Subject: Driverless pallet stackers for our warehouses

We run a group of warehouses and want to replace hand-driven stackers on the short runs between goods-in, racking and production. We need an autonomous pallet stacker forklift that finds its way, picks up a pallet, stacks it and charges itself. We would take 400 a year. Our own fitters keep the fleet running and we pay for every repair, so the drive and the battery must come out with hand tools and a hoist. A middle-priced truck suits us.

It must lift 1400 kg at a load centre of 600 mm to a height of 1600 mm, in no more than 15 s when fully laden. Our pallets are 1200 x 1000 mm, open underneath, with entries 100 mm high. They call for forks 1150 mm long, 680 mm over both and 340 mm between. Racks and stations leave the floor under the pallet free.

Aisles and doors limit the truck to 1900 mm long, 1100 mm wide and 2200 mm high with the forks down, and it must turn within a radius of 1300 mm. Our goods lifts allow 1200 kg for the empty truck. It should travel at 1.1 m/s or more when empty, climb and park on short 5% ramps when laden, and keep its grip where the worn floor has hollows of 5 mm.

It works indoors among people on foot, in dust, from -5 to 45 °C, for 6 hours between charges. It must meet ISO 3691-4, and no moving part may close on a finger against the body (ISO 13854, 25 mm). Staff need a screen, a few buttons and emergency stops within reach while standing.

# The design

**Carrying 1400 kg without a counterweight**

The payload weighs 13.7 kN and stands 600 mm ahead of the fork heel. Within 1900 mm, forks of 1150 leave 750 mm of body. A counterbalanced truck at the 1200 kg limit, with its centre of mass 375 mm behind the heel, resists 450 kg m against the load's 840. It would tip.

The pallets are open underneath, so support legs can go in with the forks. The forks are inverted channels that nest over the legs. The leg bogies pivot 550 mm ahead of the heel, so the load lies only 50 mm beyond them and takes 13.7 x 50 / 880 = 0.8 kN off the drive end. The price is that the truck can't enter a pallet with boards across its underside.

Truck and load weigh 23.5 kN. I estimate 6.4 kN on the drive end, to be confirmed by weighing, which leaves 8.6 kN for each leg. One roller per leg would exceed the 5.9 kN rating of an 80 x 70 load roller. Two on a rocking bogie carry 4.3 kN each.

**Leg and fork in 86 mm of height**

Entries of 100 mm leave little depth. The lowered fork top is at 86 mm, and its back is slotted so that the rollers come up to 80. Each leg is 118 x 50 mm S355, with 3 mm of room each side. At the leg's root the moment is 8.6 kN x 655 mm = 5.6 kN m, which gives 115 MPa.

Each fork is bent from 8 mm S355, with a 15 x 40 bar welded inside each flange. The heel moment is 6.9 kN x 600 mm = 4.1 kN m per fork. The bars carry it up behind the carriage plate, and a 25 mm heel block continues the fork's back. I estimate 200 MPa at the bars' knees and 250 MPa at the toe of the heel weld, so that toe is ground. These are the first places to test. The toe is loaded at every lift, so its fatigue life must be worked out from the warehouses' lifts per day before release, and the fork's heel strengthened if it falls short.

**A mast that stays below the head**

A single fixed mast would need tracks up to about 2100 mm. That fits the height limit, but it would always hide part of the ceiling from the navigation camera. A two-stage mast closes to 1375 mm and passes the top of the head only when the forks are above about 1250.

One central cylinder lifts the inner mast 757 mm, and two leaf chains double this at the forks. The rod needs 2 x (13.7 + 1.5) + 0.8 = 31.2 kN, or about 34 with friction. In a 50 mm bore that is 173 bar, and the relief valve is set to 200. Taken as a 40 mm bar 1732 mm long, the extended cylinder buckles at 87 kN. Its foot rocks and its neck floats on an O-ring, so it leans with the mast and the rod is spared side load.

Each chain carries 7.6 kN against 49 kN breaking load. The payload presses each carriage guide roller with 13.7 x 695 / 430 / 2 = 11.1 kN, against a static rating of 60 kN.

The pump gives 8 l/min at 180 bar, so the forks rise at 136 mm/s and take 11 s. The check valve holds the load, and a burst valve guards the hose.

**One wheel that drives and steers**

Two separately driven wheels would save the steering gear. But the leg rollers don't swivel, so the turning centre must lie on the bogie line, and driven wheels that can't turn would scrub sideways. One steered wheel, turning 90° each way, puts the centre there.

The traction motor stands still above the slewing bearing and drives down through it. A motor turning with the wheel would flex its cables at every bend. A 5% ramp asks for 1.2 kN of climb and 0.5 kN of rolling resistance, which is 190 N m at the 230 mm wheel. The drive gives 125 N m continuously and 350 at peak, so ramps must be short. The brake holds 10 x 28 / 0.115 = 2.4 kN, twice what parking needs.

Steering at standstill, with 6 kN on a 75 mm tyre, takes about 0.7 x 6 x 19 = 80 N m. The servo, reducer and 5:1 ring gear are rated at 200.

Rigid castors beside the wheel would lift it out of a hollow. Sprung ones press with 74 N/mm x 10 mm = 0.74 kN each on a level floor, and with 1.1 kN when the wheel drops 5 mm. That leaves it about 4.2 kN laden.

**Fingers, feet and people**

The rising top tie passes the head at 27 mm. Roller play takes 1.0 and scatter of the formed shell 0.5, which leaves 25.5. Scatter of the welded tower is not in that sum, so the gap is gauged on every truck.

Two 270° laser scanners stand at the front corners, inside a pressure-sensitive bumper. Two stop buttons stand on the deck, which stays in place when the front cover comes off. With forks first, the scanners see less and the speed is held to 0.3 m/s.

**Power and moving cables**

A 24 V, 230 Ah lithium iron phosphate battery holds 5.5 kWh. At an estimated mean of 700 W it lasts 7.9 h, and 6.3 h once it has aged to 80% of its capacity. One of 180 Ah would last 6.2 h when new, but only 5 h when aged. The eight cells, each about 54 x 174 x 207 mm, make a row of 432 mm and fit the case of 520 x 185 x 310. Side contacts take 100 A at a dock, so a full charge needs about 2.3 h.

A 200 W heater in the case, fed by the cells, warms them to 5 °C before the charge switch closes. For 65 kg at about 1 kJ/kg K, starting from -5 °C, that takes 65 x 10 / 0.2 = 3250 s, or about an hour, and 0.18 kWh. An aged battery that keeps this in reserve still lasts 6.0 h, before any loss of capacity in the cold.

The cylinder barrel stands still, and so does its hose. No cable crosses the steering joint. The only electric cable that flexes in use is the carriage's, in an energy chain inside the mast.

**Making 400 a year**

This volume doesn't repay castings or injection moulds for parts of this size. The frame, carriage and forks are mostly laser- or flame-cut S355, bent where needed and welded, with threads and fits made in jigs. The mast is sawn from rolled channel. Pins, sheaves and most cylinder parts are turned. Cover, deck, console and head are vacuum-formed ABS with draft, so each needs one simple tool. Motors, gearbox, bearings, rollers, castors, power pack and all controls but one interface board are bought, so fitters can reorder them.

**Building it and taking it apart**

The welded chassis is coated first. Bogies, castors, charging panel, power pack, drive unit, mast with carriage, electronics, tower, battery and the other covers follow. For service, four screws free the front cover, which lifts off its hooks and gives access to the battery. With skirt and bumper off too, the drive's own leads disconnected and those in front moved aside, six M12 screws free the drive plate. The drive unit then lifts 53 mm and draws out forwards over the base plate. Two dowels locate it again.

**Check against the brief**

- 1400 kg at 600 mm to 1600 mm: forks reach 1600; strength to be tested, above all at the heel welds.
- Laden lift in 15 s: 11 s from the pump's rating, to be tested.
- Pallets and forks: met, 1150 long, 680 over both, 340 between, 86 high.
- Size: met, 1715 x 978 x 1957 mm against 1900 x 1100 x 2200.
- Turning radius: met, 1139 mm from the bogie line to the bumper's corner, against 1300.
- Mass: met at 1000 kg against 1200, to be weighed.
- Speed: met, 1.29 m/s empty at 3000 rpm, where 1.1 is asked.
- 5% ramps: torque and brake suffice; grip to be tested, since climbing needs a friction of about 0.4.
- 5 mm hollows: within the castors' travel; wheel load to be tested.
- 6 hours: 7.9 by calculation, and 6.3 at 80% of the battery's capacity, or 6.0 with the heater's 180 Wh kept in reserve; to be tested. With that reserve the aged battery needs at least (6 x 700 + 180) / (24 x 0.8) = 228 Ah. Its 230 Ah allow a mean of only 706 W, so the 700 W must be measured before the cells are ordered. These sums leave out that cold cells give less. At -5 °C an aged battery therefore misses 6 hours, and needs more capacity or warming from the dock.
- -5 to 45 °C and dust: to be tested, especially charging below freezing. Lithium cells charged below 0 °C can short inside, so the battery's heater warms them first.
- ISO 3691-4: to be tested, including sideways stability on the 510 mm roller track that the pallet dictates.
- Finger gap: missed in places. The head keeps 25.5 mm after play. The top tie stands 27 mm off the lifting eyes, since 25 would leave only 24 after play; it keeps 26 before weld scatter, so this gap is gauged too. Over the outer channels it closes to 25 mm with nothing left for scatter, so these must be cut shorter. But the mast's lower tie rises to 6 mm under the beam that anchors the chains and sinks to 7 mm over the wheel guard's lid, the carriage passes the same beam at 5 mm, its guide rollers close to 12 mm under the top tie and 8 mm over the legs, the inner channels come down to 9 mm over the legs' roots, and the lowered forks close to 2 mm over the legs. For these and the other narrow gaps in the mast, safety scanners on the fork side must stop the mast while anyone is within reach; how they see past a pallet and tell people from racks is still open.
- Controls: met, with screen and five buttons on the tower and two stops on the deck. Stops and buttons are about 1.4 m above the floor, the screen's centre 1.57 m.
- Repair access: missed with a hoist. Drive and battery come out forwards with hand tools, but both stand under other parts. A straight hook can't reach, so both need a C-shaped one; its grip and headroom have to be worked out.
- Self-charging: contacts and charge switch provided; docking to be tested.
- Finding its way, picking up and stacking: camera, scanners and pallet sensor provided; the software isn't in the model yet, and has to be written and tried in the warehouses.
- Price: not costed; parts and labour must be added up before release to show whether it is middle-priced.

The model that follows doesn't have the fork-side scanners, the lifting hook, the shorter outer channels, the remedy for the cold battery and the software yet. All must be in before we release the truck.

design.py (build123d, millimetres) builds the pieces and their assembly, and ends with product, the parts list, where each made piece names the folder of its shop programs. Its other words: bodies: what moves as one, the first standing still; joins: how the copies of a body hold; joints: a tree, each at 0 in the pose drawn; stops: copies that meet at the end of a range; couples: gears, screws, belts and cables; rolls: how it runs on the floor; springs: their two ends; cables: drawn only; order: each copy with the way it comes from, and how far; show: about six seconds of the product at work; along: threaded on before the wire is fixed; carries: the load of its use; yearly: how many are made in a year; spec: the ratings, loads, sizes and flows of such a product; drives: what moves each axis; tools: tool points with their payload; tolerances: datums, sizes and fits that matter, by piece. Part 1 of 4:

FILE: design.py
"""Driverless pallet stacker, 1400 kg to 1600 mm. x across, y from the fork heel toward the tips, z up from the floor.

Most plates and covers that occur once have their origin at the heel; the other pieces have it on their own axis or middle plane."""
import functools
import math

from build123d import *


UP, DOWN, LEFT, RIGHT, FRONT, REAR = (0, 0, 1), (0, 0, -1), (-1, 0, 0), (1, 0, 0), (0, -1, 0), (0, 1, 0)
SIDES = (-1, 1)
FINGER = 25  # least gap where the mast closes on the body, ISO 13854
LEAD_IN = 0.8  # chamfer at the mouth of a bore and on the end of a spigot
EDGE_BREAK = 0.3  # cut edges that a hand meets are broken by this before they are coated

# ---- Skin: skirt, side panels, red cover, deck, bumper
BODY_X, BODY_FRONT, BODY_REAR = 403, -485, -140  # half width, nose, rear edge of the side panels
CREASE_X, FACET, CORNER_R, CREASE_R = 187, 10, 100, 40  # flat nose, angle of the facets beside it, radii
SKIRT_TOP, SKIRT_T, PANEL_T, SEAM = 234, 5, 3, 2
SKIRT_OUT = SKIRT_T - PANEL_T
SHELL_WALL, DRAFT, SPLAY = 3, 3, 1.5  # formed covers: wall, draft on a raised tool, draft of the body's sides
COVER_FOOT = SKIRT_TOP + SEAM
BAND_BACK = 44  # the band under the deck stands back from the nose
COVER_LEAN = [(0, 200), (0, 380), (18, 1134), (BAND_BACK, 1194), (BAND_BACK, 1360)]  # set-back of the cover's front at each height
COVER_EDGE = [(-350, COVER_FOOT), (-324, 1179), (-208, 1203)]  # its seam with the side panel, y and z
BROW, BROW_SLOPE = (-208, 1334), 12  # the seam under the deck: its rear end, and its fall toward the front
RECESS_Z, RECESS_X, RECESS_DEEP, RECESS_BANK, RECESS_R, RECESS_BLEND = (404, 1230), (187, 246), 13, 62, 55, 24
HOOK_X, HOOK_W, HOOK_Z, HOOK_T = 90, 60, (224, 290), 6
DECK_TOP, DECK_RIM, DECK_SLOPE, DECK_REAR = 1354, 1312, 49, -232
DECK_IN = SHELL_WALL + 1.5  # the red cover lifts off its hooks outside the deck, which stays on
PANEL_SHOULDER = 1160
PANEL_SLOTS = [(-182, 872, 12, 36), (-236, 872, 12, 36), (-250, 407, 14, 30), (-287, 355, 16.2, 50)]  # y, z, width, height
GRILLE_Y, GRILLE_Z, GRILLE_PITCH, GRILLE_HOLE, GRILLE_SCREWS = -281, 1088, 10, 7, 50
OUTLET_R, OUTLET_SLOT = (16.5, 25.5), 6  # arcs of slots over the outlet fan
INLET_X, INLET_Z, INLET_D, INLET_FAN, INLET_SCREWS, INLET_SLOT, INLET_PITCH = -138, 615, 116, (120, 25), 105, 7, 10  # in the bulkhead
CHARGE_Y, CHARGE_Z, CHARGE_BLOCK = -256, 490, (166, 110, 15)
BAR_L, BAR_W, BAR_T, BAR_PITCH, BAR_SCREW_PITCH = 135, 28, 8, 52, 45
PILLAR, PILLAR_D, PILLAR_SPIGOT, PILLAR_TAP, PILLAR_HOLE, LUG_T = 45, 16, (8, 4), 16, 24, 3  # the contacts' terminals
BUMPER_X, BUMPER_FRONT, BUMPER_REAR, BUMPER_SWEEP, BUMPER_R, BUMPER_BOW = 489, -565, -175, 9, 150, 1600
EDGE_DEEP, EDGE_H, RAIL_T, APRON_T = 22, 32, 6, 6
SCANNER_OUT, SCANNER_W, SCANNER_Z, ROOF_Z, ROOF_T, BRACKET_T = 136, 60, (85, 130, 185), 200, 6, 4
ROOF_NOSE = SCANNER_OUT + SCANNER_W / 2  # the safety edge stands 15 proud of it

# ---- Tower
POST_W, POST_D, POST_WALL, POST_R, POST_Y = 100, 60, 4, 10, -259
DECK_NOTCH = (POST_W + 2 * SEAM, 2 * POST_D, POST_R)
POST_FRONT = POST_Y - POST_D / 2
CONSOLE_REAR = POST_FRONT - 1  # the trimmed edge stays clear of the post
CONSOLE_FOOT, CONSOLE_TOP = DECK_TOP + SEAM, 1710
CONSOLE_X, CONSOLE_DEEP, CONSOLE_TILT, CONSOLE_R = (190, 176), 98, 4, 26  # half widths at foot and top, depth at the foot, lean of the face
SCREEN_UP, SCREEN_BEZEL, SCREEN_GLASS, SCREEN_CUT = 211, (296, 250), (252, 202), (256, 210)
BUTTON_UP, BUTTON_PITCH, BUTTONS, PANEL_HOLE = 42, 59, 5, 22.5  # holes for 22 mm operators, IEC 60947-5-1
BOSS_D, BOSS_X, BOSS_Z, CONSOLE_LEAD_Z = 14, (1.5 * BUTTON_PITCH, 151), (1412, 1655), 1435
HEAD_X, HEAD_FRONT, HEAD_FOOT, HEAD_TOP, HEAD_R = 187, -459, 1835, 1957, 36
HEAD_REAR, HEAD_REAR_R = -220, 20  # the head's back and its corners
HEAD_GAP = FINGER + 2  # to the top tie and the chains, which rise past the head's back with some play
HEAD_CROWN, HEAD_DROP = -350, 20  # the roof falls away behind the crown
HEAD_FLOOR, HEAD_FLOOR_T = HEAD_FOOT + 2, 4
HEAD_BLOCK, HEAD_BLOCK_X, HEAD_BLOCK_Y = 20, 168, (-405, -253)
GASKET, GASKET_FREE = 1.3, 1.5  # under the head's fittings, where they take up the formed wall's scatter
CAMERA_Y, CAMERA_PLATE = -378, (120, 70, 12)
SPOT_Y, SPOT_Z, SPOT_W, SPOT_TILT, SPOT_LUG, SPOT_LUG_T = -402, 1810, 24, 28, 24, 4  # the spot's pivot and the two lugs that clamp it
SPOT_D, SPOT_REACH, SPOT_DROP = 70, (13, 80), 16

# ---- Chassis
FRAME_X = BODY_X - PANEL_T
BASE_Z, BASE_T, BASE_RIM = 25, 25, 30
BASE_TOP = BASE_Z + BASE_T
WALL_REAR, WALL_T = -230, 20  # the bulkhead
WALL_Y = WALL_REAR - WALL_T
WEB_X, WEB_FRONT, SIDE_FRONT = 185, -476, -330
LEDGE_Z, LEDGE_T, LEDGE_FRONT = 295, 25, -420
CROWN_Z, FOOT_T, FOOT_X = 1286, 12, 100  # top plate, and the tower's foot on it
CROWN_TOP = CROWN_Z + WALL_T
DECK_STANDOFF = DECK_TOP - SHELL_WALL - CROWN_TOP
SHELF_Z, SHELF_T = 686, 15
CASTOR_X, CASTOR_Y, CASTOR_H, CASTOR_D, CASTOR_TRAIL = 293, -338, 130, 100, 32
CASTOR_PLATE, CASTOR_HOLES, CARRIER, CARRIER_T = (100, 85, 10), (80, 60), (160, 85, 20), 12
CASTOR_DROOP, CASTOR_BUMP = 6, 12  # travel into a hollow and over a sill
CASTOR_LEDGE_Z, CASTOR_LEDGE_T, CASTOR_LEDGE_FRONT = CASTOR_H + CARRIER_T + CASTOR_BUMP, 20, -380
KEEPER_D, KEEPER_L, KEEPER_PITCH = 12, CASTOR_DROOP + CARRIER_T + CASTOR_BUMP, 130  # shoulder screws ISO 7379
LOWER_BUSH, UPPER_BUSH, BUSH_GRIP, CARRIER_HOLE = (30, 34, 20), (20, 23, 20), 0.07, 28
# 74 N/mm: each castor bears 0.74 kN on a level floor and 1.1 kN over a 5 mm hollow, which leaves the laden drive wheel 4.2 kN
SPRING_WIRE, SPRING_D, SPRING_COILS, SPRING_FREE, SPRING_FITTED, SPRING_SEAT_T = 7, 45, 6, 110, 100, 4
SPRING_Z = LEDGE_Z - SPRING_SEAT_T - SPRING_FITTED
DOWEL_D, DOWEL_L, DOWEL_PRESS, DOWEL_SLIP = 8, 20, 7.97, 8.03  # pull dowels ISO 8735, and their reamed holes
DUCT_X, DUCT_Z = 165, 270  # hose and cables pass drive plate and bulkhead here
ARCH_X, ARCH_TOP, GUARD_REAR, GUARD_TOP, GUARD_R, LID_T = 135, 418, -171, 292, 40, 5

# ---- Legs and forks
FORK_X, FORK_W, FORK_L, FORK_TOP, FORK_H, FORK_T, FORK_R = 255, 170, 1150, 86, 60, 8, 12
FORK_LOW = FORK_TOP - FORK_H
TIP_L, TIP_FLAT, TIP_KNEE, TIP_RISE, TIP_T = 170, 46, 65, 24, 4
TIP_RIB_Y, TIP_EYE_Z = 1112, 65
SPINE_T, SPINE_H, SPINE_END = 15, 40, 900  # the bars inside a fork's flanges
SPINE_X = FORK_W / 2 - FORK_T - SPINE_T / 2
HEEL_Z, HEEL_T = FORK_TOP - FORK_T, 25  # the block that takes the pull of the fork's back behind the carriage plate
KNEE_Y, KNEE_Z, KNEE_R, KNEE_FOOT_R = -22, 52, 18, 4  # the sweep inside a fork bar's knee
TONGUE_TOP, TONGUE_PLAY = HEEL_Z + HEEL_T, 0.5  # a fork bar's tongue, welded all round into the carriage plate and dressed flush
CONDUIT_D, CONDUIT_WALL, CONDUIT_X = 8, 1, FORK_X - 67  # for the tip sensor's lead
CONDUIT_Z = FORK_LOW + SPINE_H + CONDUIT_D / 2
LEG_W, LEG_T, LEG_SLOT, LEG_ROOT = 118, 50, 92, -105
LEG_TOP = FORK_LOW + LEG_T
BOGIE_Y, BOGIE_Z, BOGIE_SPAN, BOGIE_T, BOGIE_PIN, BOGIE_STOP, BOGIE_ROCK = 550, FORK_LOW + LEG_T / 2, 110, 8, 22, 30, 6.6  # a sill of 10 asks 5.2 degrees
ROLLER_D, ROLLER_W, CORE_D, ROLLER_SLOT = 80, 70, 68, (212, 80)
BOGIE_IN = ROLLER_W / 2 + 2
AXLE_D, AXLE_PIN, ROLLER_SEAT = 20, (4, 30), 46.98  # for 6204 bearings and ISO 8752 spring pins
BOGIE_BUSH, BOGIE_LOW = 25, -28

# ---- Mast and carriage
LIFT = 1600
STROKE = (LIFT - FORK_TOP) / 2
CHANNEL_D, CHANNEL_W, CHANNEL_T = 100, 50, 14
OUTER_Y, INNER_Y, INNER_X = WALL_REAR + CHANNEL_D / 2, -160, 345
INNER_FOOT, INNER_TOP, TIE_T, TIE_EAR_X, TIE_HOLE = 85, 1355, 20, 372, 20
OUTER_TOP = INNER_TOP - FINGER
LOW_TIE_Z, LOW_TIE_T = (312, 402), 12
EYE_X, EYE_W, EYE_T, EYE_Z, EYE_SCREW_Z = 387, 54, 12, (1300, 1430), (1200, 1240)
EYE_Y = OUTER_Y + (CHANNEL_D + EYE_T) / 2
GUIDE_D, GUIDE_W, GUIDE_BORE, STUB_COLLAR = 71.6, 30, 30, 6  # 11.5 kN a roller press the tracks with 630 MPa
MAST_ROLLER_Z, CARRIAGE_ROLLER_Z = (120, 550), (120, 550)
CARRIAGE_X, CARRIAGE_DEEP, CARRIAGE_T = 400, 84, 15
SHOULDER_Z, CARRIAGE_TOP, SHOULDER_X = 310, 472, 335
CHEEK_X, CHEEK_T, BACK_T, CHAIN_BEAM_Z, CHAIN_BEAM_T = 290, 20, 10, 190, 25
HOOD_X, HOOD_Y, HOOD_TOP, HOOD_T = (30, 305), (-16, -82), 850, 4
PALLET_EYE_Z = 115

# ---- Lift cylinder and chains
RAM_Y, BRIDGE_TOP, BRIDGE_SHOULDER = -140, 295, 120
BORE, BARREL_D, ROD_D = 50, 60, 40
BASE_H, BASE_SPIGOT, PORT_UP, PORT_D, PORT_PITCH, PORT_DEEP = 45, 8, 22, 16.66, 1.337, 17  # port G3/8, ISO 228
PISTON_H, BARREL_MOUTH = 50, 53
OIL_POCKET = (36, 2)  # lets the oil under the seated piston
BARREL_Z = BRIDGE_TOP + BASE_H
PISTON_Z = BARREL_Z + BASE_SPIGOT
GLAND_Z = PISTON_Z + PISTON_H + STROKE
NECK_Z, BARREL_TOP, ROD_TOP = GLAND_Z + 5, GLAND_Z + 20, 1270
BEAM_X, BEAM_Z, BEAM_T, BEAM_EYE = 130, NECK_Z + 5, 50, 75
NECK_D, NECK_RING, NECK_RING_Z = BEAM_EYE - 3, (66, 5), 14  # the neck floats in the eye on an O-ring, so that the cylinder leans with the mast
NECK_FLANGE_T, NECK_END_PLAY = 4.5, 4.5  # the gap under the anchor beam takes up the welded frame's scatter
CROSSHEAD, ROD_SOCKET = (124, 60, 100), ROD_D + 0.2
SHEAVE_Z, CHAIN_X, CHAIN_R, CHAIN_H, CHAIN_PITCH = 1297, 80, 45, 15, 15.875  # leaf chain BL534, ISO 4347
SHEAVE_SPACER, SHEAVE_BEARING_W, SHEAVE_SEAT = 5, 25.4, 61.98  # the 3305 bearing is a press fit
SHEAVE_X = CROSSHEAD[0] / 2 + SHEAVE_SPACER
ANCHOR_STUD, ANCHOR_TIP, ANCHOR_HEAD, ANCHOR_PIN_UP, ANCHOR_SLOT, ANCHOR_RISE, ANCHOR_NUT = 104, 12, 34, 26, (5.2, 17), 13, 14.8
CHAIN_PIN, LEAF_PITCH, LEAF_W, SPLIT_PIN_AT = 6, 7.4, 4.9, 26.8  # an inner link has two pairs of leaves
SPLIT_PIN, ANCHOR_SPLIT_PIN = 1.6, 2.5  # ISO 1234
WIRE_X, WIRE_LUG_Z, WIRE_LEAD_Z = -150, 440, 160

# ---- Drive unit
DRIVE_Y, WHEEL_D, WHEEL_W = -330, 230, 75
HELICAL_RATIO, BEVEL_RATIO, LAYSHAFT_X = 4, 7, 60
PLATE_Z, PLATE_T, PILOT_D, NOSE_D = LEDGE_Z + LEDGE_T, 20, 160, 60
PLATE_TOP = PLATE_Z + PLATE_T
SLEW_BORE, SLEW_D, SLEW_W, SLEW_PITCH, SLEW_INNER_PCD, SLEW_OUTER_PCD = 90, 210, 25, 147.5, 112, 187
SLEW_SEAT = (SLEW_D + 0.05, 2)  # the recess that centres the bearing on motor and pinions
SLEW_Z = PLATE_Z + SLEW_SEAT[1] - SLEW_W
MODULE, RING_TEETH, PINION_TEETH, BACKLASH, RING_W, RING_HUB, PINION_W, REDUCER_RATIO = 2.5, 100, 20, 0.12, 22, 25, 26, 45
RING_Z = SLEW_Z - RING_HUB
PINION_X, PINION_Z = MODULE * (RING_TEETH + PINION_TEETH) / 2, RING_Z - 2
SHAFT_D, KEY_W, KEY_L, KEY_FLOOR, KEYWAY_TO = 20, 6, 20, 6.5, 12.8  # DIN 6885
MOTOR_D, MOTOR_H, BRAKE_D, BRAKE_H, BRAKE_PCD = 150, 210, 128, 48.4, 112
BRAKE_Z = PLATE_TOP + MOTOR_H
LUG_Z = 240

# ---- Supply and controls
BATTERY, BATTERY_X = (520, 185, 310), -60
BATTERY_Z = SHELF_Z + SHELF_T
PACK_X, PACK_Y, PACK_Z = 302, -333, 600
TANK, TANK_OFF = (120, 180, 245), (12, -12)  # it stands beside the drive plate, which lifts out past it
TRAY_Z, TRAY, TRAY_OFF = 1150, (700, 250, 6), 15
TRAY_Y = WALL_Y - TRAY_OFF - TRAY[2]
BOARD, BOARD_HOLES, BOARD_X, BOARD_Z, BOARD_OFF = (140, 100, 2), (128, 88), -50, 1090, 10
BOARD_OUTPUTS = ["brake", "valve", "pump", "main", "lamps", "alarm"]
BOARD_PLUGS = {**{name: (18 * k - 45, -38) for k, name in enumerate(BOARD_OUTPUTS)},
               "supply": (-48, 37), "stop": (-59, -8), "fan": (-28, 38), "buttons": (10, 38), "bus": (46, 38)}
CLAMP_H, CLAMP_Y, CLAMP_Z = 11, -178, 480  # end brackets of the energy chain to the carriage
LOOM_X, LOOM_Z, LOOM_HOLE = 115, BEAM_Z + BEAM_T + CLAMP_H, 24  # the carriage's cable passes tray and bulkhead here
SPOT_LEAD_Y, SPOT_LEAD_HOLE = -325, 12


# ---- Places

def tan(degrees):
    return math.tan(math.radians(degrees))


def seat(x, y, z, way=UP):
    """A place on a face, with z pointing out of it."""
    way = Vector(way).normalized()
    side = Vector(REAR if abs(way.X) > 0.9 else RIGHT)
    return Location(Plane((x, y, z), side - way * way.dot(side), way))


def grid(place, dx, dy, z=0):
    return [place * Pos(x, y, z) for x in sorted({-dx / 2, dx / 2}) for y in sorted({-dy / 2, dy / 2})]


def circle(place, d, count, start=0, step=None):
    return [place * Rot(0, 0, start + k * (step or 360 / count)) * Pos(d / 2, 0, 0) for k in range(count)]


def within(place, seats):
    """Seats in the coordinates of the piece that stands at place."""
    return [place.inverse() * s for s in seats]


def sunk(seats, depth):
    return [s * Pos(0, 0, -depth) for s in seats]


def level(z):
    return Plane.XY.offset(z)


def across(y):
    """x and z of the truck; extrudes toward the front."""
    return Plane.XZ.offset(-y)


def along(x):
    """y and z of the truck; extrudes toward +x."""
    return Plane.YZ.offset(x)


def console_face(inset=0):
    return Plane((0, CONSOLE_REAR - CONSOLE_DEEP, CONSOLE_FOOT), RIGHT, (0, -1, tan(CONSOLE_TILT))).offset(-inset)


def console_side(y, z):
    taper = (CONSOLE_X[0] - CONSOLE_X[1]) / (CONSOLE_TOP - CONSOLE_FOOT)
    return seat(-CONSOLE_X[0] + taper * (z - CONSOLE_FOOT) + tan(DRAFT) * (CONSOLE_REAR - y), y, z, (-1, -tan(DRAFT), taper))


def head_front(x, z):
    return seat(x, HEAD_FRONT + (z - HEAD_FOOT) * tan(DRAFT), z, (0, -1, tan(DRAFT)))


FLIP = Rot(180, 0, 0)
DECK_EDGE = Plane((0, BROW[0], BROW[1] + SEAM / 2), RIGHT, (0, -tan(BROW_SLOPE), 1))
DRIVE = Pos(0, DRIVE_Y, 0)
RAM = Pos(0, RAM_Y, 0)
AXLE = seat(0, DRIVE_Y, WHEEL_D / 2, RIGHT)
MOTOR, BRAKE = DRIVE * Pos(0, 0, PLATE_TOP), DRIVE * Pos(0, 0, BRAKE_Z)
STEERER, ANGLE_ENCODER = (DRIVE * Pos(s * PINION_X, 0, PLATE_TOP) for s in SIDES)
LID = DRIVE * Pos(0, 0, PLATE_Z - TRAY_OFF)
LID_SEATS = grid(LID * Pos(0, 65) * FLIP, 230, 0)
MESH = Rot(0, 0, 180 / PINION_TEETH)
PINIONS = [DRIVE * Pos(s * PINION_X, 0, PINION_Z) * MESH for s in SIDES]
KEYS = [*(p * Pos(0, 0, PINION_W / 2) for p in PINIONS), MOTOR * Pos(0, 0, -36), BRAKE * Pos(0, 0, 12)]
FORKS = [Pos(s * FORK_X, 0, 0) for s in SIDES]
PIVOTS = [f * seat(0, BOGIE_Y, BOGIE_Z, RIGHT) for f in FORKS]
ROLLERS = [f * seat(0, BOGIE_Y + e * BOGIE_SPAN / 2, ROLLER_D / 2, RIGHT) for f in FORKS for e in SIDES]
AXLE_PINS = [r * seat(0, BOGIE_LOW + BOGIE_Z - ROLLER_D / 2 + 2, s * (BOGIE_IN + BOGIE_T / 2), FRONT) for r in ROLLERS for s in SIDES]
CASTORS = [Pos(s * CASTOR_X, CASTOR_Y, CASTOR_H) for s in SIDES]
KEEPERS = [s for c in CASTORS for s in grid(c * Pos(0, 0, CASTOR_LEDGE_Z - CASTOR_H) * FLIP, KEEPER_PITCH, 0)]
SPRINGS = sunk(CASTORS, CASTOR_H - SPRING_Z)
CASTOR_WHEELS = [seat(s * CASTOR_X, CASTOR_Y + CASTOR_TRAIL, CASTOR_D / 2, RIGHT) for s in SIDES]
OUTER_PLACES, INNER_PLACES = ([Pos(s * x, y, z) * Rot(0, 0, 90 * s) for s in SIDES] for x, y, z in ((FRAME_X, OUTER_Y, LEG_TOP), (INNER_X, INNER_Y, INNER_FOOT)))
STUBS = [seat(s * x, y, z, (s, 0, 0)) for x, y, heights in ((INNER_X, OUTER_Y, MAST_ROLLER_Z), (CHEEK_X, INNER_Y, CARRIAGE_ROLLER_Z)) for s in SIDES for z in heights]
SHEAVES = [seat(s * SHEAVE_X, RAM_Y, SHEAVE_Z, (s, 0, 0)) for s in SIDES]
PLATE_DOWELS = [MOTOR * Pos(s * 226, -27.5, -PLATE_T) for s in SIDES]
FOOT_DOWELS = grid(Pos(0, -290, CROWN_TOP), 2 * FOOT_X - 36, 0)
ANCHOR_BEAMS = [(RAM_Y - CHAIN_R, BEAM_Z, BEAM_T), (RAM_Y + CHAIN_R, CHAIN_BEAM_Z, CHAIN_BEAM_T)]
ANCHORS = [Pos(s * CHAIN_X, y, z + t + ANCHOR_RISE) for y, z, t in ANCHOR_BEAMS for s in SIDES]
CHAIN_PINS = [a * seat(12, 0, ANCHOR_PIN_UP, RIGHT) for a in ANCHORS]
ANCHOR_NUTS = [Pos(s * CHAIN_X, y, z) * FLIP for y, z, _ in ANCHOR_BEAMS for s in SIDES]
ANCHOR_PIN_HOLE = seat(0, 0, ANCHOR_TIP / 2 - ANCHOR_STUD, RIGHT)
PORT = seat(32, RAM_Y, BRIDGE_TOP + PORT_UP, RIGHT)
CORNER_X = BODY_X - CORNER_R
CORNER_Y = BODY_FRONT + (BODY_X - CREASE_X) * tan(FACET) + CORNER_R * tan(45 - FACET / 2)
CORNERS = [Pos(s * CORNER_X, CORNER_Y, 0) * Rot(0, 0, s * (45 + FACET / 2)) for s in SIDES]  # -y points out of the corner
SCANNERS = [c * Pos(0, -SCANNER_OUT, 0) for c in CORNERS]
COVER_SEATS = [seat(s * 245, BODY_FRONT + BAND_BACK + (245 - CREASE_X) * tan(FACET), 1263, (s * tan(FACET), -1, 0)) for s in SIDES]
WING_SEATS = [seat(s * (BODY_X + 0.57), -290, 1270, (s, 0, 0)) for s in SIDES]
DECK_SEATS = [seat(s * x, y, DECK_TOP) for s in SIDES for x, y in ((290, -266), (235, -355))]
STOPS = [seat(s * 358, -283, DECK_TOP) for s in SIDES]
STOP_PROPS = [p for stop in STOPS for p in grid(stop, 44, 0)]  # standoffs that take a blow on the button
GRILLES = [seat(s * BODY_X, GRILLE_Y, GRILLE_Z, (s, 0, 0)) for s in SIDES]
CHARGER = seat(-BODY_X, CHARGE_Y, CHARGE_Z, LEFT)
BARS = grid(CHARGER, 0, BAR_PITCH, CHARGE_BLOCK[2])
PILLARS = [b * Pos(-BAR_SCREW_PITCH / 2, 0) for b in BARS]
LUGS = [p * FLIP for p in sunk(PILLARS, PILLAR)]
HAND_SOCKET = seat(-BODY_X, PANEL_SLOTS[-1][0], PANEL_SLOTS[-1][1] + (PANEL_SLOTS[-1][3] - PANEL_SLOTS[-1][2]) / 2, LEFT)
INLET = seat(INLET_X, WALL_Y, INLET_Z, FRONT)
SCREEN = console_face().location * Pos(0, SCREEN_UP, 0)
BUTTON_SEATS = [console_face().location * Pos((k - (BUTTONS - 1) / 2) * BUTTON_PITCH, BUTTON_UP, 0) for k in range(BUTTONS)]
KEY_SWITCH = console_side(-322, 1400)
CONSOLE_BOSSES = [seat(s * x, POST_FRONT - PANEL_T, z, FRONT) for x, z in zip(BOSS_X, BOSS_Z) for s in SIDES]
BUTTON_PROPS = grid(seat(0, POST_FRONT - PANEL_T, BOSS_Z[0], FRONT), BUTTON_PITCH, 0)
HEAD_BOSSES = [Pos(s * HEAD_BLOCK_X, y, HEAD_FLOOR + HEAD_FLOOR_T) * Rot(0, 0, 90 - 90 * s) for s in SIDES for y in HEAD_BLOCK_Y]
LAMP, BEZEL = sunk([head_front(-92, 1900), head_front(120, 1893)], -GASKET)
EYES = grid(BEZEL, 0, 36, PANEL_T)
PODS = sunk([seat(s * (HEAD_X - 47 * tan(DRAFT)), -276, HEAD_FOOT + 47, (s, 0, tan(DRAFT))) for s in SIDES], -GASKET)
CAMERA_BED = Pos(0, CAMERA_Y, HEAD_FLOOR + HEAD_FLOOR_T)
CAMERA = CAMERA_BED * Pos(0, 0, CAMERA_PLATE[2])
SPOT = Pos(0, SPOT_Y, SPOT_Z)
SPOT_LAMP = SPOT * Rot(90 + SPOT_TILT, 0, 0)
PACK = Pos(PACK_X, PACK_Y, PACK_Z)
TRAY_SEATS = grid(seat(0, TRAY_Y, TRAY_Z, FRONT), TRAY[0] - 24, TRAY[1] - 24)
BOARD_PLACE = seat(BOARD_X, TRAY_Y - BOARD_OFF, BOARD_Z, FRONT)
HEIGHT_ENCODER = Pos(WIRE_X, RAM_Y, BRIDGE_SHOULDER)
CLAMPS = [seat(BEAM_X, CLAMP_Y, BEAM_Z, RIGHT), seat(CHEEK_X - CHEEK_T, CLAMP_Y, CLAMP_Z, LEFT) * Rot(0, 0, 180)]
TIP_EYES = [f * seat(0, TIP_RIB_Y, TIP_EYE_Z, FRONT) for f in FORKS]
BASE_HOLDS = [Pos(s * (WEB_X + WALL_T / 2), LEDGE_FRONT, BASE_TOP) for s in SIDES]  # tooling holes, covered by the webs
SPINE_HOLDS = [seat(0, -CARRIAGE_DEEP / 2, SHOULDER_Z, RIGHT), seat(0, SPINE_END - SPINE_H, FORK_LOW + SPINE_H / 2, RIGHT)]  # tooling holes in a fork bar's lightly loaded ends

EAR, EAR_T, WASHER_T = 14, 4, 1.6
UNITS = {  # bought boxes with two ears: place, width, height, depth, screw size, sockets on the face
    "Traction controller": (seat(-280, WALL_Y, 550, FRONT), 130, 180, 70, 6, 7),
    "Main contactor": (seat(342, WALL_Y, 975, FRONT), 40, 56, 70, 4, 2),
    "Pump contactor": (seat(342, WALL_Y, 912, FRONT), 40, 56, 70, 4, 2),
    "Fuse holder": (seat(262, WALL_Y, 955, FRONT), 40, 90, 40, 4, 2),
    "Computer": (seat(-225, TRAY_Y, 1190, FRONT), 180, 130, 70, 4, 7),
    "Converter": (seat(-225, TRAY_Y, 1070, FRONT), 150, 70, 40, 4, 6),
    "Safety controller": (seat(232, TRAY_Y, 1205, FRONT), 171, 90, 50, 4, 18),
    "Steering controller": (seat(250, TRAY_Y, 1095, FRONT), 130, 90, 45, 4, 8),
    "Branch fuse holder": (seat(95, TRAY_Y, 1134, FRONT), 100, 44, 30, 4, 5),
    "Radio": (seat(100, TRAY_Y, 1070, FRONT), 100, 70, 30, 4, 3),
    "Carriage node": (seat(190, HOOD_Y[0] - HOOD_T, 620, FRONT), 130, 60, 20, 4, 4),
    "Pallet sensor": (seat(0, -CARRIAGE_T, PALLET_EYE_Z, FRONT), 100, 60, 40, 4, 0),
}


def ear_seats(*names):
    return [s for place, w, h, *_ in map(UNITS.get, names) for s in grid(place, w + EAR, h - 20 if h > 70 else 0, EAR_T)]


ON_WALL = ["Main contactor", "Pump contactor", "Fuse holder"]
ON_TRAY = ["Computer", "Converter", "Safety controller", "Steering controller", "Branch fuse holder", "Radio"]
CAP, BUTTON, SUNK, GRUB, HEX = "ISO4762", "ISO7380", "ISO10642", "ISO4026", "ISO4017"
SCREWS = {  # standard, size, length, seats
    "Castor screw": (CAP, 8, 16, [s for c in CASTORS for s in grid(c * FLIP, *CASTOR_HOLES, 6)]),
    "Bogie set screw": (GRUB, 6, 12, [f * seat((LEG_W + LEG_SLOT) / 4, BOGIE_Y, BOGIE_Z + BOGIE_PIN / 2 + 12) for f in FORKS]),
    "Drive plate screw": (CAP, 12, 40, [MOTOR * Pos(s * 226, y, 0) for s in SIDES for y in (-55, 0, 55)]),
    "Slewing screw": (CAP, 8, 30, circle(DRIVE * Pos(0, 0, SLEW_Z + 8.6) * FLIP, SLEW_OUTER_PCD, 12, 15)),
    "Guard screw": (BUTTON, 6, 12, sunk(LID_SEATS, -LID_T)),
    "Ring gear screw": (CAP, 8, 30, circle(DRIVE * Pos(0, 0, RING_Z + 10) * FLIP, SLEW_INNER_PCD, 12)),
    "Gearbox screw": (CAP, 10, 30, circle(DRIVE * Pos(0, 0, RING_Z - 12) * FLIP, 214, 6, 70, 44)),
    "Wheel screw": (CAP, 10, 30, circle(AXLE * Pos(0, 0, 6) * FLIP, 76, 5)),
    "Motor screw": (CAP, 8, 25, circle(MOTOR * Pos(0, 0, 12), 182, 6)),
    "Brake screw": (CAP, 6, 60, circle(BRAKE * Pos(0, 0, BRAKE_H), BRAKE_PCD, 3, 90)),
    "Motor encoder screw": (CAP, 4, 10, grid(BRAKE, 72, 0, BRAKE_H + 3)),
    "Flange screw": (CAP, 6, 25, [s for unit in (STEERER, ANGLE_ENCODER) for s in grid(unit, 70, 84, 10)]),
    "Pinion screw": (CAP, 6, 16, [p * Pos(0, 0, -2) * FLIP for p in PINIONS]),
    "Anchor beam screw": (CAP, 12, 40, [seat(x, WALL_Y, BEAM_Z + BEAM_T / 2, FRONT) for x in (-105, -48, -16, 16, 48, 105)]),
    "Crosshead set screw": (GRUB, 8, 10, [seat(0, RAM_Y + ROD_D / 2 + 10, ROD_TOP - 8, REAR), seat(0, RAM_Y + 22.5, SHEAVE_Z, REAR)]),
    "Height encoder screw": (CAP, 4, 10, grid(HEIGHT_ENCODER, 72, 0, EAR_T)),
    "Power pack screw": (CAP, 8, 20, grid(seat(PACK_X - 12, WALL_Y - 8, PACK_Z + 32, FRONT), 156, 44)),
    "Battery screw": (CAP, 8, 20, grid(seat(BATTERY_X, WALL_Y - EAR_T, BATTERY_Z + 110, FRONT), BATTERY[0] + 30, 140)),
    "Controller screw": (CAP, 6, 16, ear_seats("Traction controller")),
    "Contactor screw": (CAP, 4, 10, ear_seats(*ON_WALL)),
    "Unit screw": (CAP, 4, 10, ear_seats(*ON_TRAY)),
    "Node screw": (CAP, 4, 8, ear_seats("Carriage node")),
    "Pallet sensor screw": (CAP, 4, 10, ear_seats("Pallet sensor")),
    "Clamp screw": (CAP, 4, 12, [s for c in CLAMPS for s in grid(c * Pos(0, 35), 17, 0, EAR_T)]),
    "Inlet fan screw": (CAP, 4, 35, grid(INLET, INLET_SCREWS, INLET_SCREWS, INLET_FAN[1])),
    "Eye screw": (CAP, 8, 20, [seat(s * EYE_X, EYE_Y + EYE_T / 2, z, REAR) for s in SIDES for z in EYE_SCREW_Z]),
    "Tray screw": (BUTTON, 6, 12, TRAY_SEATS),
    "Board screw": (CAP, 3, 6, grid(BOARD_PLACE, *BOARD_HOLES, BOARD[2])),
    "Tower screw": (CAP, 10, 30, grid(Pos(0, -290, CROWN_TOP + FOOT_T), 2 * FOOT_X - 36, 48)),
    "Console screw": (BUTTON, 4, 10, [b * FLIP for b in sunk(CONSOLE_BOSSES, PANEL_T)]),
    "Screen screw": (BUTTON, 4, 10, grid(SCREEN * FLIP, 276, 130, SHELL_WALL)),
    "Head screw": (BUTTON, 4, 10, [b * FLIP for b in sunk(HEAD_BOSSES, HEAD_FLOOR_T)]),
    "Camera plate screw": (CAP, 4, 16, grid(CAMERA, 104, 50)),
    "Camera screw": (CAP, 4, 10, grid(CAMERA, 72, 0, EAR_T)),
    "Spot screw": (BUTTON, 6, 12, [SPOT * seat(s * (SPOT_W / 2 + SPOT_LUG_T), 0, 0, (s, 0, 0)) for s in SIDES]),
    "Skirt screw": (BUTTON, 8, 16, [seat(s * 157, BODY_FRONT - SKIRT_OUT, z, FRONT) for s in SIDES for z in (78, 170)]
                    + [seat(s * (BODY_X + SKIRT_OUT), OUTER_Y, z, (s, 0, 0)) for s in SIDES for z in (98, 201)]),
    "Roof screw": (BUTTON, 4, 10, [s for place in SCANNERS for s in grid(place, 0, 30, ROOF_Z + ROOF_T)]),
    "Scanner screw": (BUTTON, 4, 10, [place * seat(s * (SCANNER_W / 2 + BRACKET_T), y, 158, (s, 0, 0)) for place in SCANNERS for s in SIDES for y in (-15, 15)]),
    "Bumper screw": (BUTTON, 8, 20, [seat(s * x, y, BASE_TOP + APRON_T) for s in SIDES for x, y in ((210, -497), (419, -350), (419, -255))]),
    "Panel screw": (BUTTON, 6, 12, [seat(s * BODY_X, -305, z, (s, 0, 0)) for s in SIDES for z in (275, 665, 1150)]),
    "Grille screw": (BUTTON, 4, 10, [s for g in GRILLES for s in grid(g, GRILLE_SCREWS, GRILLE_SCREWS)]),
    "Charge block screw": (CAP, 4, 16, grid(CHARGER, 104, 0, 7)),
    "Contact screw": (SUNK, 6, 20, [b * Pos(x, 0, BAR_T) for b in BARS for x in (-BAR_SCREW_PITCH, 0, BAR_SCREW_PITCH)]),
    "Terminal screw": (HEX, 8, 16, sunk(LUGS, -LUG_T - 2)),
    "Cover screw": (BUTTON, 6, 12, sunk(COVER_SEATS + WING_SEATS, -WASHER_T)),
    "Deck screw": (BUTTON, 6, 12, sunk(DECK_SEATS, -WASHER_T)),
}
CLEARANCE = {3: 3.4, 4: 4.5, 6: 6.6, 8: 9, 10: 11, 12: 13.5}


def seats(name):
    return SCREWS[name][3]


# ---- Features, used inside a BuildPart

def holes(places, d, depth):
    with Locations(*places):
        Hole(d / 2, depth)


def blind(places, d, depth):
    """Holes that end in the point of a 118 degree drill."""
    with Locations(*places):
        add(revolved([(0, 0), (d, 0), (d, -depth), (0, -depth - 0.3 * d)]), mode=Mode.SUBTRACT)


def tapped(name, depth=None, place=Pos()):
    """Threads for those screws; right through a plate unless a depth under the head is given."""
    _, d, length, places = SCREWS[name]
    holes(within(place, places), d, depth or length + 12)


def cleared(name, place=Pos(), d=None):
    _, size, length, places = SCREWS[name]
    holes(within(place, places), d or CLEARANCE[size], length)


def led_in(places, d):
    """Chamfers the mouths of bores."""
    with Locations(*places):
        add(revolved([(0, 0), (d + 2 * LEAD_IN, 0), (d - 2, -LEAD_IN - 1), (0, -LEAD_IN - 1)]), mode=Mode.SUBTRACT)


def block(x, y, z, mode=Mode.ADD):
    with Locations((x[0], y[0], z[0])):
        Box(x[1] - x[0], y[1] - y[0], z[1] - z[0], align=Align.MIN, mode=mode)


def rod(d, z0, z1, mode=Mode.ADD):
    with Locations((0, 0, (z0 + z1) / 2)):
        Cylinder(d / 2, z1 - z0, mode=mode)


def hexagon(flats, z0, z1, mode=Mode.ADD):
    with BuildSketch(level(z0), mode=Mode.PRIVATE) as outline:
        RegularPolygon(flats / 2, 6, major_radius=False)
    extrude(outline.sketch, z1 - z0, mode=mode)


def turned(profile, mode=Mode.ADD):
    """Revolves a half section of (diameter, z) about z."""
    with BuildSketch(Plane.XZ, mode=Mode.PRIVATE) as half:
        Polygon(*[(d / 2, z) for d, z in profile], align=None)
    revolve(half.sketch, Axis.Z, mode=mode)


def mirrored(*half):
    """The corners of a symmetric outline, from those of its right half."""
    return [*half, *((-x, y) for x, y in reversed(half) if x)]


def span(width):
    return -width / 2, width / 2


def u_section(width, depth, t, r):
    """A bent channel with its back on y = 0, open toward -y."""
    with BuildSketch(mode=Mode.PRIVATE) as section:
        for inset, mode in ((0, Mode.ADD), (t, Mode.SUBTRACT)):
            with Locations((0, -depth)):
                RectangleRounded(width - 2 * inset, 2 * (depth - inset), r + t - inset, mode=mode)
        Rectangle(width, depth, align=(Align.CENTER, Align.MAX), mode=Mode.INTERSECT)
    return section.sketch


# ---- Skin

def plan(inset=0, rear=BODY_REAR, crease=CREASE_R, splay=0):
    """The body seen from above: flat nose, two facets, round corners, and sides that may splay from the cover's seam."""
    x, y = BODY_X - inset, BODY_FRONT + inset
    nose, seam = CREASE_X - inset * tan(FACET / 2), COVER_EDGE[0][0]
    corner = (y + (x - nose - seam * tan(splay)) * tan(FACET)) / (1 - tan(splay) * tan(FACET))
    with BuildSketch(mode=Mode.PRIVATE) as outline:
        Polygon(*mirrored((nose, y), *((x + (v - seam) * tan(splay), v) for v in (corner, rear))), align=None)
        fillet(outline.vertices().group_by(Axis.Y)[1], CORNER_R - inset)
        fillet(outline.vertices().group_by(Axis.Y)[0], crease - inset)
    return outline.sketch


def brow_z(y):
    return BROW[1] + (y - BROW[0]) * tan(BROW_SLOPE)


@functools.cache
def cover_body(inset=0):
    """The red cover as one solid: the plan carried up the leaning front, less the shield-shaped recess."""
    (y0, z0), (y1, z1) = COVER_LEAN[1:3]
    lean = (y1 - y0) / (z1 - z0)
    mouth, flare = Plane((0, BODY_FRONT + inset - 6 - z0 * lean, 0), RIGHT, (0, -1, lean)), 6 * tan(RECESS_BANK) + inset / 5
    with BuildPart() as recess:
        with BuildSketch(mouth) as shield:
            Polygon(*mirrored((RECESS_X[0] + flare, RECESS_Z[0] - flare), (RECESS_X[1] + flare, RECESS_Z[1] + flare)), align=None)
            fillet(shield.vertices(), RECESS_R + flare)
        extrude(amount=-RECESS_DEEP - 6)
        draft(recess.faces().sort_by(SortBy.AREA)[:-2], mouth, -RECESS_BANK)
        fillet(recess.faces().sort_by(SortBy.AREA)[-2].edges(), RECESS_BLEND + inset)
    with BuildPart() as body:
        with BuildLine(Plane.YZ):
            FilletPolyline(*((y, z - inset / 5) for y, z in COVER_LEAN), radius=60)
        with BuildSketch(level(COVER_LEAN[0][1] - inset / 5)):
            add(plan(inset, splay=SPLAY))
        sweep(normal=UP)
        add(recess.part, mode=Mode.SUBTRACT)
        fillet(body.edges(Select.NEW), RECESS_BLEND - inset)
    return body.part


def make_front_cover():
    front = BODY_FRONT - 10
    with BuildPart() as cover:
        add(cover_body())
        add(cover_body(SHELL_WALL), mode=Mode.SUBTRACT)
        with BuildSketch(Plane.YZ):  # trim line
            Polygon((front, COVER_FOOT), *COVER_EDGE, BROW, (front, brow_z(front)), align=None)
        extrude(amount=BODY_X + 10, both=True, mode=Mode.INTERSECT)
        cleared("Cover screw", d=7.5)
    return cover.part


def make_cover_hook():
    """Bonded inside the cover's foot; it drops behind the skirt."""
    with BuildPart() as hook:
        with BuildSketch():
            RectangleRounded(HOOK_W, HOOK_Z[1] - HOOK_Z[0], 8)
        extrude(amount=HOOK_T)
    return hook.part


@functools.cache
def deck_body(inset=0):
    rim = DECK_RIM - 0.45 * inset
    rows = ((0, DECK_RIM - 50, -1), (0, rim - 4, 1.4), (3, rim + 2.6, 1.6), (DECK_SLOPE - 0.6 * inset, DECK_TOP - inset, 2.5))  # set-back, height, draft
    with BuildPart() as body:
        for y, z, draw in rows:
            with BuildSketch(Plane((0, BAND_BACK + y, z))):
                add(plan(DECK_IN + inset + draw, BROW[0] - BAND_BACK - y, splay=SPLAY))
        loft(ruled=True)
        fillet(body.faces().sort_by(Axis.Z)[-1].edges().sort_by(Axis.Y)[:-1], 8 - inset)
    return body.part


def make_deck():
    with BuildPart() as deck:
        add(deck_body())
        add(deck_body(SHELL_WALL), mode=Mode.SUBTRACT)
        split(bisect_by=DECK_EDGE)
        split(bisect_by=across(DECK_REAR))
        with BuildSketch(Plane((0, DECK_REAR, DECK_TOP))):  # notch for the post
            RectangleRounded(*DECK_NOTCH)
        extrude(amount=-2 * SHELL_WALL, mode=Mode.SUBTRACT)
        holes(STOPS, PANEL_HOLE, 5)
        cleared("Deck screw", d=7.5)
    return deck.part


def make_skirt():
    with BuildPart() as skirt:
        with BuildSketch(level(BASE_TOP)):
            add(plan(-SKIRT_OUT, crease=PANEL_T + SKIRT_T))
            add(plan(PANEL_T, crease=PANEL_T + SKIRT_T), mode=Mode.SUBTRACT)
        extrude(amount=SKIRT_TOP - BASE_TOP)
        with BuildSketch(*[Plane(c).offset(72) for c in CORNERS]):  # recesses behind the scanners, cut square to the sheet
            Polygon(*mirrored((0, 0), (60, -125)), align=None)
        extrude(amount=112, mode=Mode.SUBTRACT)
        cleared("Skirt screw")
    return skirt.part


def make_scanner_roof():
    with BuildPart() as roof:
        with BuildSketch(level(ROOF_Z)) as outline:
            Polygon(*mirrored((SCANNER_W / 2 + BRACKET_T, -ROOF_NOSE), (88, -104), (0, 0)), align=None)
            fillet(outline.vertices().sort_by(Axis.Y)[:4], 10)
            Circle(CORNER_R + SKIRT_OUT, mode=Mode.SUBTRACT)
        extrude(amount=ROOF_T)
        cleared("Roof screw", CORNERS[0])
    return roof.part


def make_scanner_bracket():
    with BuildPart() as bracket:
        with BuildSketch(Plane.XZ):
            with Locations((0, ROOF_Z)):
                add(u_section(SCANNER_W + 2 * BRACKET_T, 56, BRACKET_T, BRACKET_T))
        extrude(amount=26, both=True)
        cleared("Scanner screw", SCANNERS[0], d=5)  # the play levels the scan plane
        tapped("Roof screw", place=SCANNERS[0])
    return bracket.part


def side_panel(side):
    (y0, z0), (y1, z1), (y2, z2) = COVER_EDGE
    with BuildPart() as panel:
        with BuildSketch(along(side * (BODY_X - PANEL_T / 2))) as outline:
            Polygon((y0 + SEAM, z0), (BODY_REAR, z0), (BODY_REAR, PANEL_SHOULDER), (y2 + SEAM, z2 - SEAM), (y1 + SEAM, z1 - SEAM), align=None)
            fillet(outline.vertices(), 3)
        extrude(amount=PANEL_T / 2, both=True)
        cleared("Panel screw")
        cleared("Grille screw")
    return panel.part


def make_fan_panel():
    with BuildPart() as panel:
        add(side_panel(1))
        with BuildSketch(Plane(GRILLES[1])):
            for r in reversed(OUTLET_R):
                Circle(r + OUTLET_SLOT / 2)
                Circle(r - OUTLET_SLOT / 2, mode=Mode.SUBTRACT)
            for turn in (45, -45):  # spokes
                Rectangle(3 * OUTLET_R[1], PANEL_T, rotation=turn, mode=Mode.SUBTRACT)
        extrude(amount=-PANEL_T, mode=Mode.SUBTRACT)
    return panel.part


def make_charging_panel():
    with BuildPart() as panel:
        add(side_panel(-1))
        with BuildSketch(along(-BODY_X)):
            for y, z, width, height in PANEL_SLOTS:  # the lowest holds the hand control's socket
                with Locations((y, z)):
                    SlotOverall(height, width, rotation=90)
            with Locations((GRILLE_Y, GRILLE_Z)):  # the speaker's grille
                Circle(GRILLE_HOLE / 2)
                for row, count, start in ((1, 6, 0), (2, 12, 15), (3, 4, 0), (3, 4, 20), (3, 4, -20)):
                    with PolarLocations(row * GRILLE_PITCH, count, start):
                        Circle(GRILLE_HOLE / 2)
        extrude(amount=PANEL_T, mode=Mode.SUBTRACT)
        cleared("Charge block screw")
        holes(PILLARS, PILLAR_HOLE, PILLAR)
    return panel.part


def make_charge_block():
    with BuildPart() as pad:
        with BuildSketch():
            RectangleRounded(*CHARGE_BLOCK[:2], 10)
        extrude(amount=CHARGE_BLOCK[2])
        with Locations(*within(CHARGER, seats("Charge block screw"))):
            rod(8, 0, CHARGE_BLOCK[2], Mode.SUBTRACT)
        cleared("Charge block screw", CHARGER)
        holes(within(CHARGER, PILLARS), PILLAR_D + 1, CHARGE_BLOCK[2])
        tapped("Contact screw", place=CHARGER)
    return pad.part


def make_charge_contact():
    with BuildPart() as bar:
        with BuildSketch():
            RectangleRounded(BAR_L, BAR_W, 9)
        extrude(amount=BAR_T)
        with Locations((0, 0, BAR_T)), GridLocations(BAR_SCREW_PITCH, 0, 3, 1):
            CounterSinkHole(CLEARANCE[6] / 2, 6.72, counter_sink_angle=90)
        blind(within(BARS[0], [PILLARS[0] * FLIP]), PILLAR_SPIGOT[0], PILLAR_SPIGOT[1] + 0.3)
    return bar.part


PILLAR_SECTION = [(0, -PILLAR), (PILLAR_D, -PILLAR), (PILLAR_D, 0), (PILLAR_SPIGOT[0] - 0.1, 0), (PILLAR_SPIGOT[0] - 0.1, PILLAR_SPIGOT[1] - 0.5),
                  (PILLAR_SPIGOT[0] - 1, PILLAR_SPIGOT[1]), (0, PILLAR_SPIGOT[1])]


def make_terminal_pillar():
    """Brazed into its contact; the lug is clamped on its end, so that neither current nor contact pressure passes a screw's head or the block."""
    with BuildPart() as pillar:
        turned(PILLAR_SECTION)
        holes([Pos(0, 0, -PILLAR)], SCREWS["Terminal screw"][1], PILLAR_TAP)
    return pillar.part


def bumper_plan(inset):
    slant = 1 / math.cos(math.radians(BUMPER_SWEEP))
    x, apex = BUMPER_X - inset, BUMPER_FRONT + BUMPER_BOW - (BUMPER_BOW - inset) * slant
    with BuildSketch(mode=Mode.PRIVATE) as outline:
        Polygon(*mirrored((0, apex), (x, apex + x * tan(BUMPER_SWEEP)), (x, BUMPER_REAR)), align=None)
        fillet(outline.vertices().group_by(Axis.Y)[1], BUMPER_R - inset)
        fillet(outline.vertices().group_by(Axis.Y)[0], BUMPER_BOW - inset)
    return outline.sketch


def make_bumper_plate():
    with BuildPart() as plate:
        with BuildSketch(level(BASE_TOP)):
            add(bumper_plan(EDGE_DEEP))
            add(plan(-SKIRT_OUT - 1), mode=Mode.SUBTRACT)
        extrude(amount=APRON_T)
        with Locations(*[c * Pos(0, -CORNER_R - BASE_RIM - 6, BASE_TOP) for c in CORNERS]):  # dirt falls through under the scanners
            Box(50, 8, 3 * APRON_T, mode=Mode.SUBTRACT)
        cleared("Bumper screw")
    return plate.part


def make_bumper_rail():
    with BuildPart() as rail:
        with BuildSketch(level(BASE_Z)):
            add(bumper_plan(EDGE_DEEP))
            add(bumper_plan(EDGE_DEEP + RAIL_T), mode=Mode.SUBTRACT)
        extrude(amount=BASE_T)
    return rail.part


def make_safety_edge():
    with BuildPart() as edge:
        with BuildSketch(level(BASE_Z)):
            add(bumper_plan(0))
        extrude(amount=EDGE_H)
        fillet([e for e in edge.edges().filter_by(Plane.XY) if e.center().Y < BUMPER_REAR - 1], 12)
        with BuildSketch(level(BASE_Z)):
            add(bumper_plan(EDGE_DEEP))
        extrude(amount=EDGE_H, mode=Mode.SUBTRACT)
    return edge.part


# ---- Tower, console and head

def make_tower_foot():
    with BuildPart() as foot:
        with BuildSketch(level(CROWN_TOP)):
            with Locations((0, WALL_REAR - 46)):
                RectangleRounded(2 * FOOT_X, 108, 6)
            with Locations((0, POST_Y - 6)):
                RectangleRounded(80, 38, 8, mode=Mode.SUBTRACT)
        extrude(amount=FOOT_T)
        cleared("Tower screw")
        holes(FOOT_DOWELS, DOWEL_SLIP, FOOT_T)
    return foot.part

def make_tower_post():
    with BuildPart() as post:
        with BuildSketch(Plane((0, POST_Y, CROWN_TOP + FOOT_T))):
            RectangleRounded(POST_W, POST_D, POST_R)
            RectangleRounded(POST_W - 2 * POST_WALL, POST_D - 2 * POST_WALL, POST_R - POST_WALL, mode=Mode.SUBTRACT)
        extrude(amount=HEAD_FLOOR - CROWN_TOP - FOOT_T)
        holes([seat(0, POST_FRONT, CONSOLE_LEAD_Z, FRONT)], 25, 2 * POST_WALL)  # the console's cables
    return post.part


def console_outline(inset, foot):
    x0, x1 = CONSOLE_X
    x0 += (CONSOLE_FOOT - foot) * (x0 - x1) / (CONSOLE_TOP - CONSOLE_FOOT)
    with BuildSketch(mode=Mode.PRIVATE) as outline:
        Polygon(*mirrored((x0 - inset, foot), (x1 - inset, CONSOLE_TOP - inset)), align=None)
        fillet(outline.vertices().group_by(Axis.Y)[-1], CONSOLE_R - inset)
    return outline.sketch


def make_console_back():
    with BuildPart() as back:
        with BuildSketch(across(POST_FRONT)):
            add(console_outline(SHELL_WALL + 1.5, CONSOLE_FOOT))
            with Locations((0, CONSOLE_LEAD_Z)):
                Circle(20, mode=Mode.SUBTRACT)
        extrude(amount=PANEL_T)
        cleared("Console screw", d=5)
    return back.part


@functools.cache
def console_body(inset=0):
    with BuildPart() as body:
        with BuildSketch(across(CONSOLE_REAR)):
            add(console_outline(inset, CONSOLE_FOOT - 30))
        extrude(amount=CONSOLE_DEEP + 10, taper=DRAFT)
        split(bisect_by=console_face(inset), keep=Keep.BOTTOM)
        fillet(body.faces().sort_by(Axis.Y)[0].edges().sort_by(Axis.Z)[1:], 14 - inset)
    return body.part


def make_console_shell():
    with BuildPart() as shell:
        add(console_body())
        add(console_body(SHELL_WALL), mode=Mode.SUBTRACT)
        split(bisect_by=level(CONSOLE_FOOT))
        with BuildSketch(Plane(SCREEN)):
            RectangleRounded(*SCREEN_CUT, 6)
        extrude(amount=5, both=True, mode=Mode.SUBTRACT)
        holes([*BUTTON_SEATS, KEY_SWITCH], PANEL_HOLE, 5)
        cleared("Screen screw")
    return shell.part


def console_boss(place):
    """A length of rod, bonded to the inside of the console's face, with a seat for an insert."""
    with BuildPart() as boss:
        rod(BOSS_D, 0, CONSOLE_DEEP)
        split(bisect_by=Plane(place.inverse() * console_face(SHELL_WALL).location), keep=Keep.BOTTOM)
        blind([FLIP], 5, 10)
    return boss.part


def make_lower_boss():
    return console_boss(CONSOLE_BOSSES[0])


def make_upper_boss():
    return console_boss(CONSOLE_BOSSES[2])


def head_plan(inset):
    with BuildSketch(mode=Mode.PRIVATE) as outline:
        Polygon(*mirrored((HEAD_X - inset, HEAD_FRONT + inset), (HEAD_X - inset, HEAD_REAR - inset)), align=None)
        fillet(outline.vertices().group_by(Axis.Y)[0], HEAD_R - inset)
        fillet(outline.vertices().group_by(Axis.Y)[-1], HEAD_REAR_R - inset)
    return outline.sketch


@functools.cache
def head_body(inset=0):
    top = HEAD_TOP - inset
    with BuildPart() as body:
        with BuildSketch(level(HEAD_FOOT)):
            add(head_plan(inset))
        extrude(amount=top - HEAD_FOOT, taper=DRAFT)
        with BuildSketch(Plane.YZ):
            with BuildLine():
                fall = TangentArc((HEAD_CROWN, top), (HEAD_REAR, top - HEAD_DROP), tangent=(1, 0))
                Polyline(fall @ 1, (HEAD_REAR, top + 5), (HEAD_CROWN, top + 5), fall @ 0)
            make_face()
        extrude(amount=HEAD_X, both=True, mode=Mode.SUBTRACT)
        roof = [f for f in body.faces() if f.normal_at().Z > 0.8]
        fillet([e for f in roof for e in f.edges() if abs(e.center().Y - HEAD_CROWN) > 1], 10 - inset)
    return body.part


def make_head_shell():
    with BuildPart() as shell:
        add(head_body())
        add(head_body(SHELL_WALL), mode=Mode.SUBTRACT)
        holes([LAMP, *PODS], PANEL_HOLE, 8)
        holes(EYES, 18.5, 10)
        holes([Pos(0, CAMERA_Y, HEAD_TOP)], 25, 5)  # the navigation camera looks at the ceiling
    return shell.part


def make_head_block():
    """Bonded to the shell's side wall, which leans by its draft."""
    wall = HEAD_X - SHELL_WALL - (HEAD_FLOOR + HEAD_FLOOR_T - HEAD_FOOT) * tan(DRAFT) - HEAD_BLOCK_X
    with BuildPart() as lug:
        with BuildSketch(Plane.XZ):
            Polygon((-HEAD_BLOCK / 2, 0), (wall, 0), (wall - HEAD_BLOCK * tan(DRAFT), HEAD_BLOCK), (-HEAD_BLOCK / 2, HEAD_BLOCK), align=None)
        extrude(amount=HEAD_BLOCK / 2, both=True)
        blind([FLIP], 5, 10)
    return lug.part


def make_head_floor():
    with BuildPart() as floor:
        with BuildSketch(level(HEAD_FLOOR)):
            add(head_plan(SHELL_WALL + 1.5))
            with Locations((0, POST_Y)):
                RectangleRounded(80, 40, 8, mode=Mode.SUBTRACT)
            with Locations((0, SPOT_LEAD_Y)):
                Circle(SPOT_LEAD_HOLE / 2, mode=Mode.SUBTRACT)
        extrude(amount=HEAD_FLOOR_T)
        cleared("Head screw", d=5)
        tapped("Camera plate screw")
    return floor.part


def make_camera_plate():
    with BuildPart() as plate:
        with BuildSketch():
            RectangleRounded(*CAMERA_PLATE[:2], 6)
        extrude(amount=CAMERA_PLATE[2])
        cleared("Camera plate screw", CAMERA_BED)
        tapped("Camera screw", place=CAMERA_BED)
    return plate.part


def make_sensor_bezel():
    with BuildPart() as bezel:
        with BuildSketch():
            SlotOverall(88, 52, rotation=90)
        extrude(amount=PANEL_T)
        holes(within(BEZEL, EYES), 18.5, 5)
    return bezel.part


def make_spot_lug():
    with BuildPart() as lug:
        with BuildSketch(Plane.YZ):
            Rectangle(SPOT_LUG, HEAD_FLOOR - SPOT_Z, align=(Align.CENTER, Align.MIN))
            Circle(SPOT_LUG / 2)
            Circle(CLEARANCE[6] / 2, mode=Mode.SUBTRACT)
        extrude(amount=SPOT_LUG_T / 2, both=True)
    return lug.part


# ---- Chassis

def make_base_plate():
    with BuildPart() as plate:
        with BuildSketch(level(BASE_Z)):
            add(plan(-BASE_RIM, WALL_REAR))
            with Locations((0, DRIVE_Y)):
                Circle(140, mode=Mode.SUBTRACT)
            with Locations(*[(s * CASTOR_X, CASTOR_Y) for s in SIDES]):
                Circle(88, mode=Mode.SUBTRACT)
        extrude(amount=BASE_T)
        tapped("Bumper screw")
        holes(BASE_HOLDS, CLEARANCE[6], BASE_T)
    return plate.part
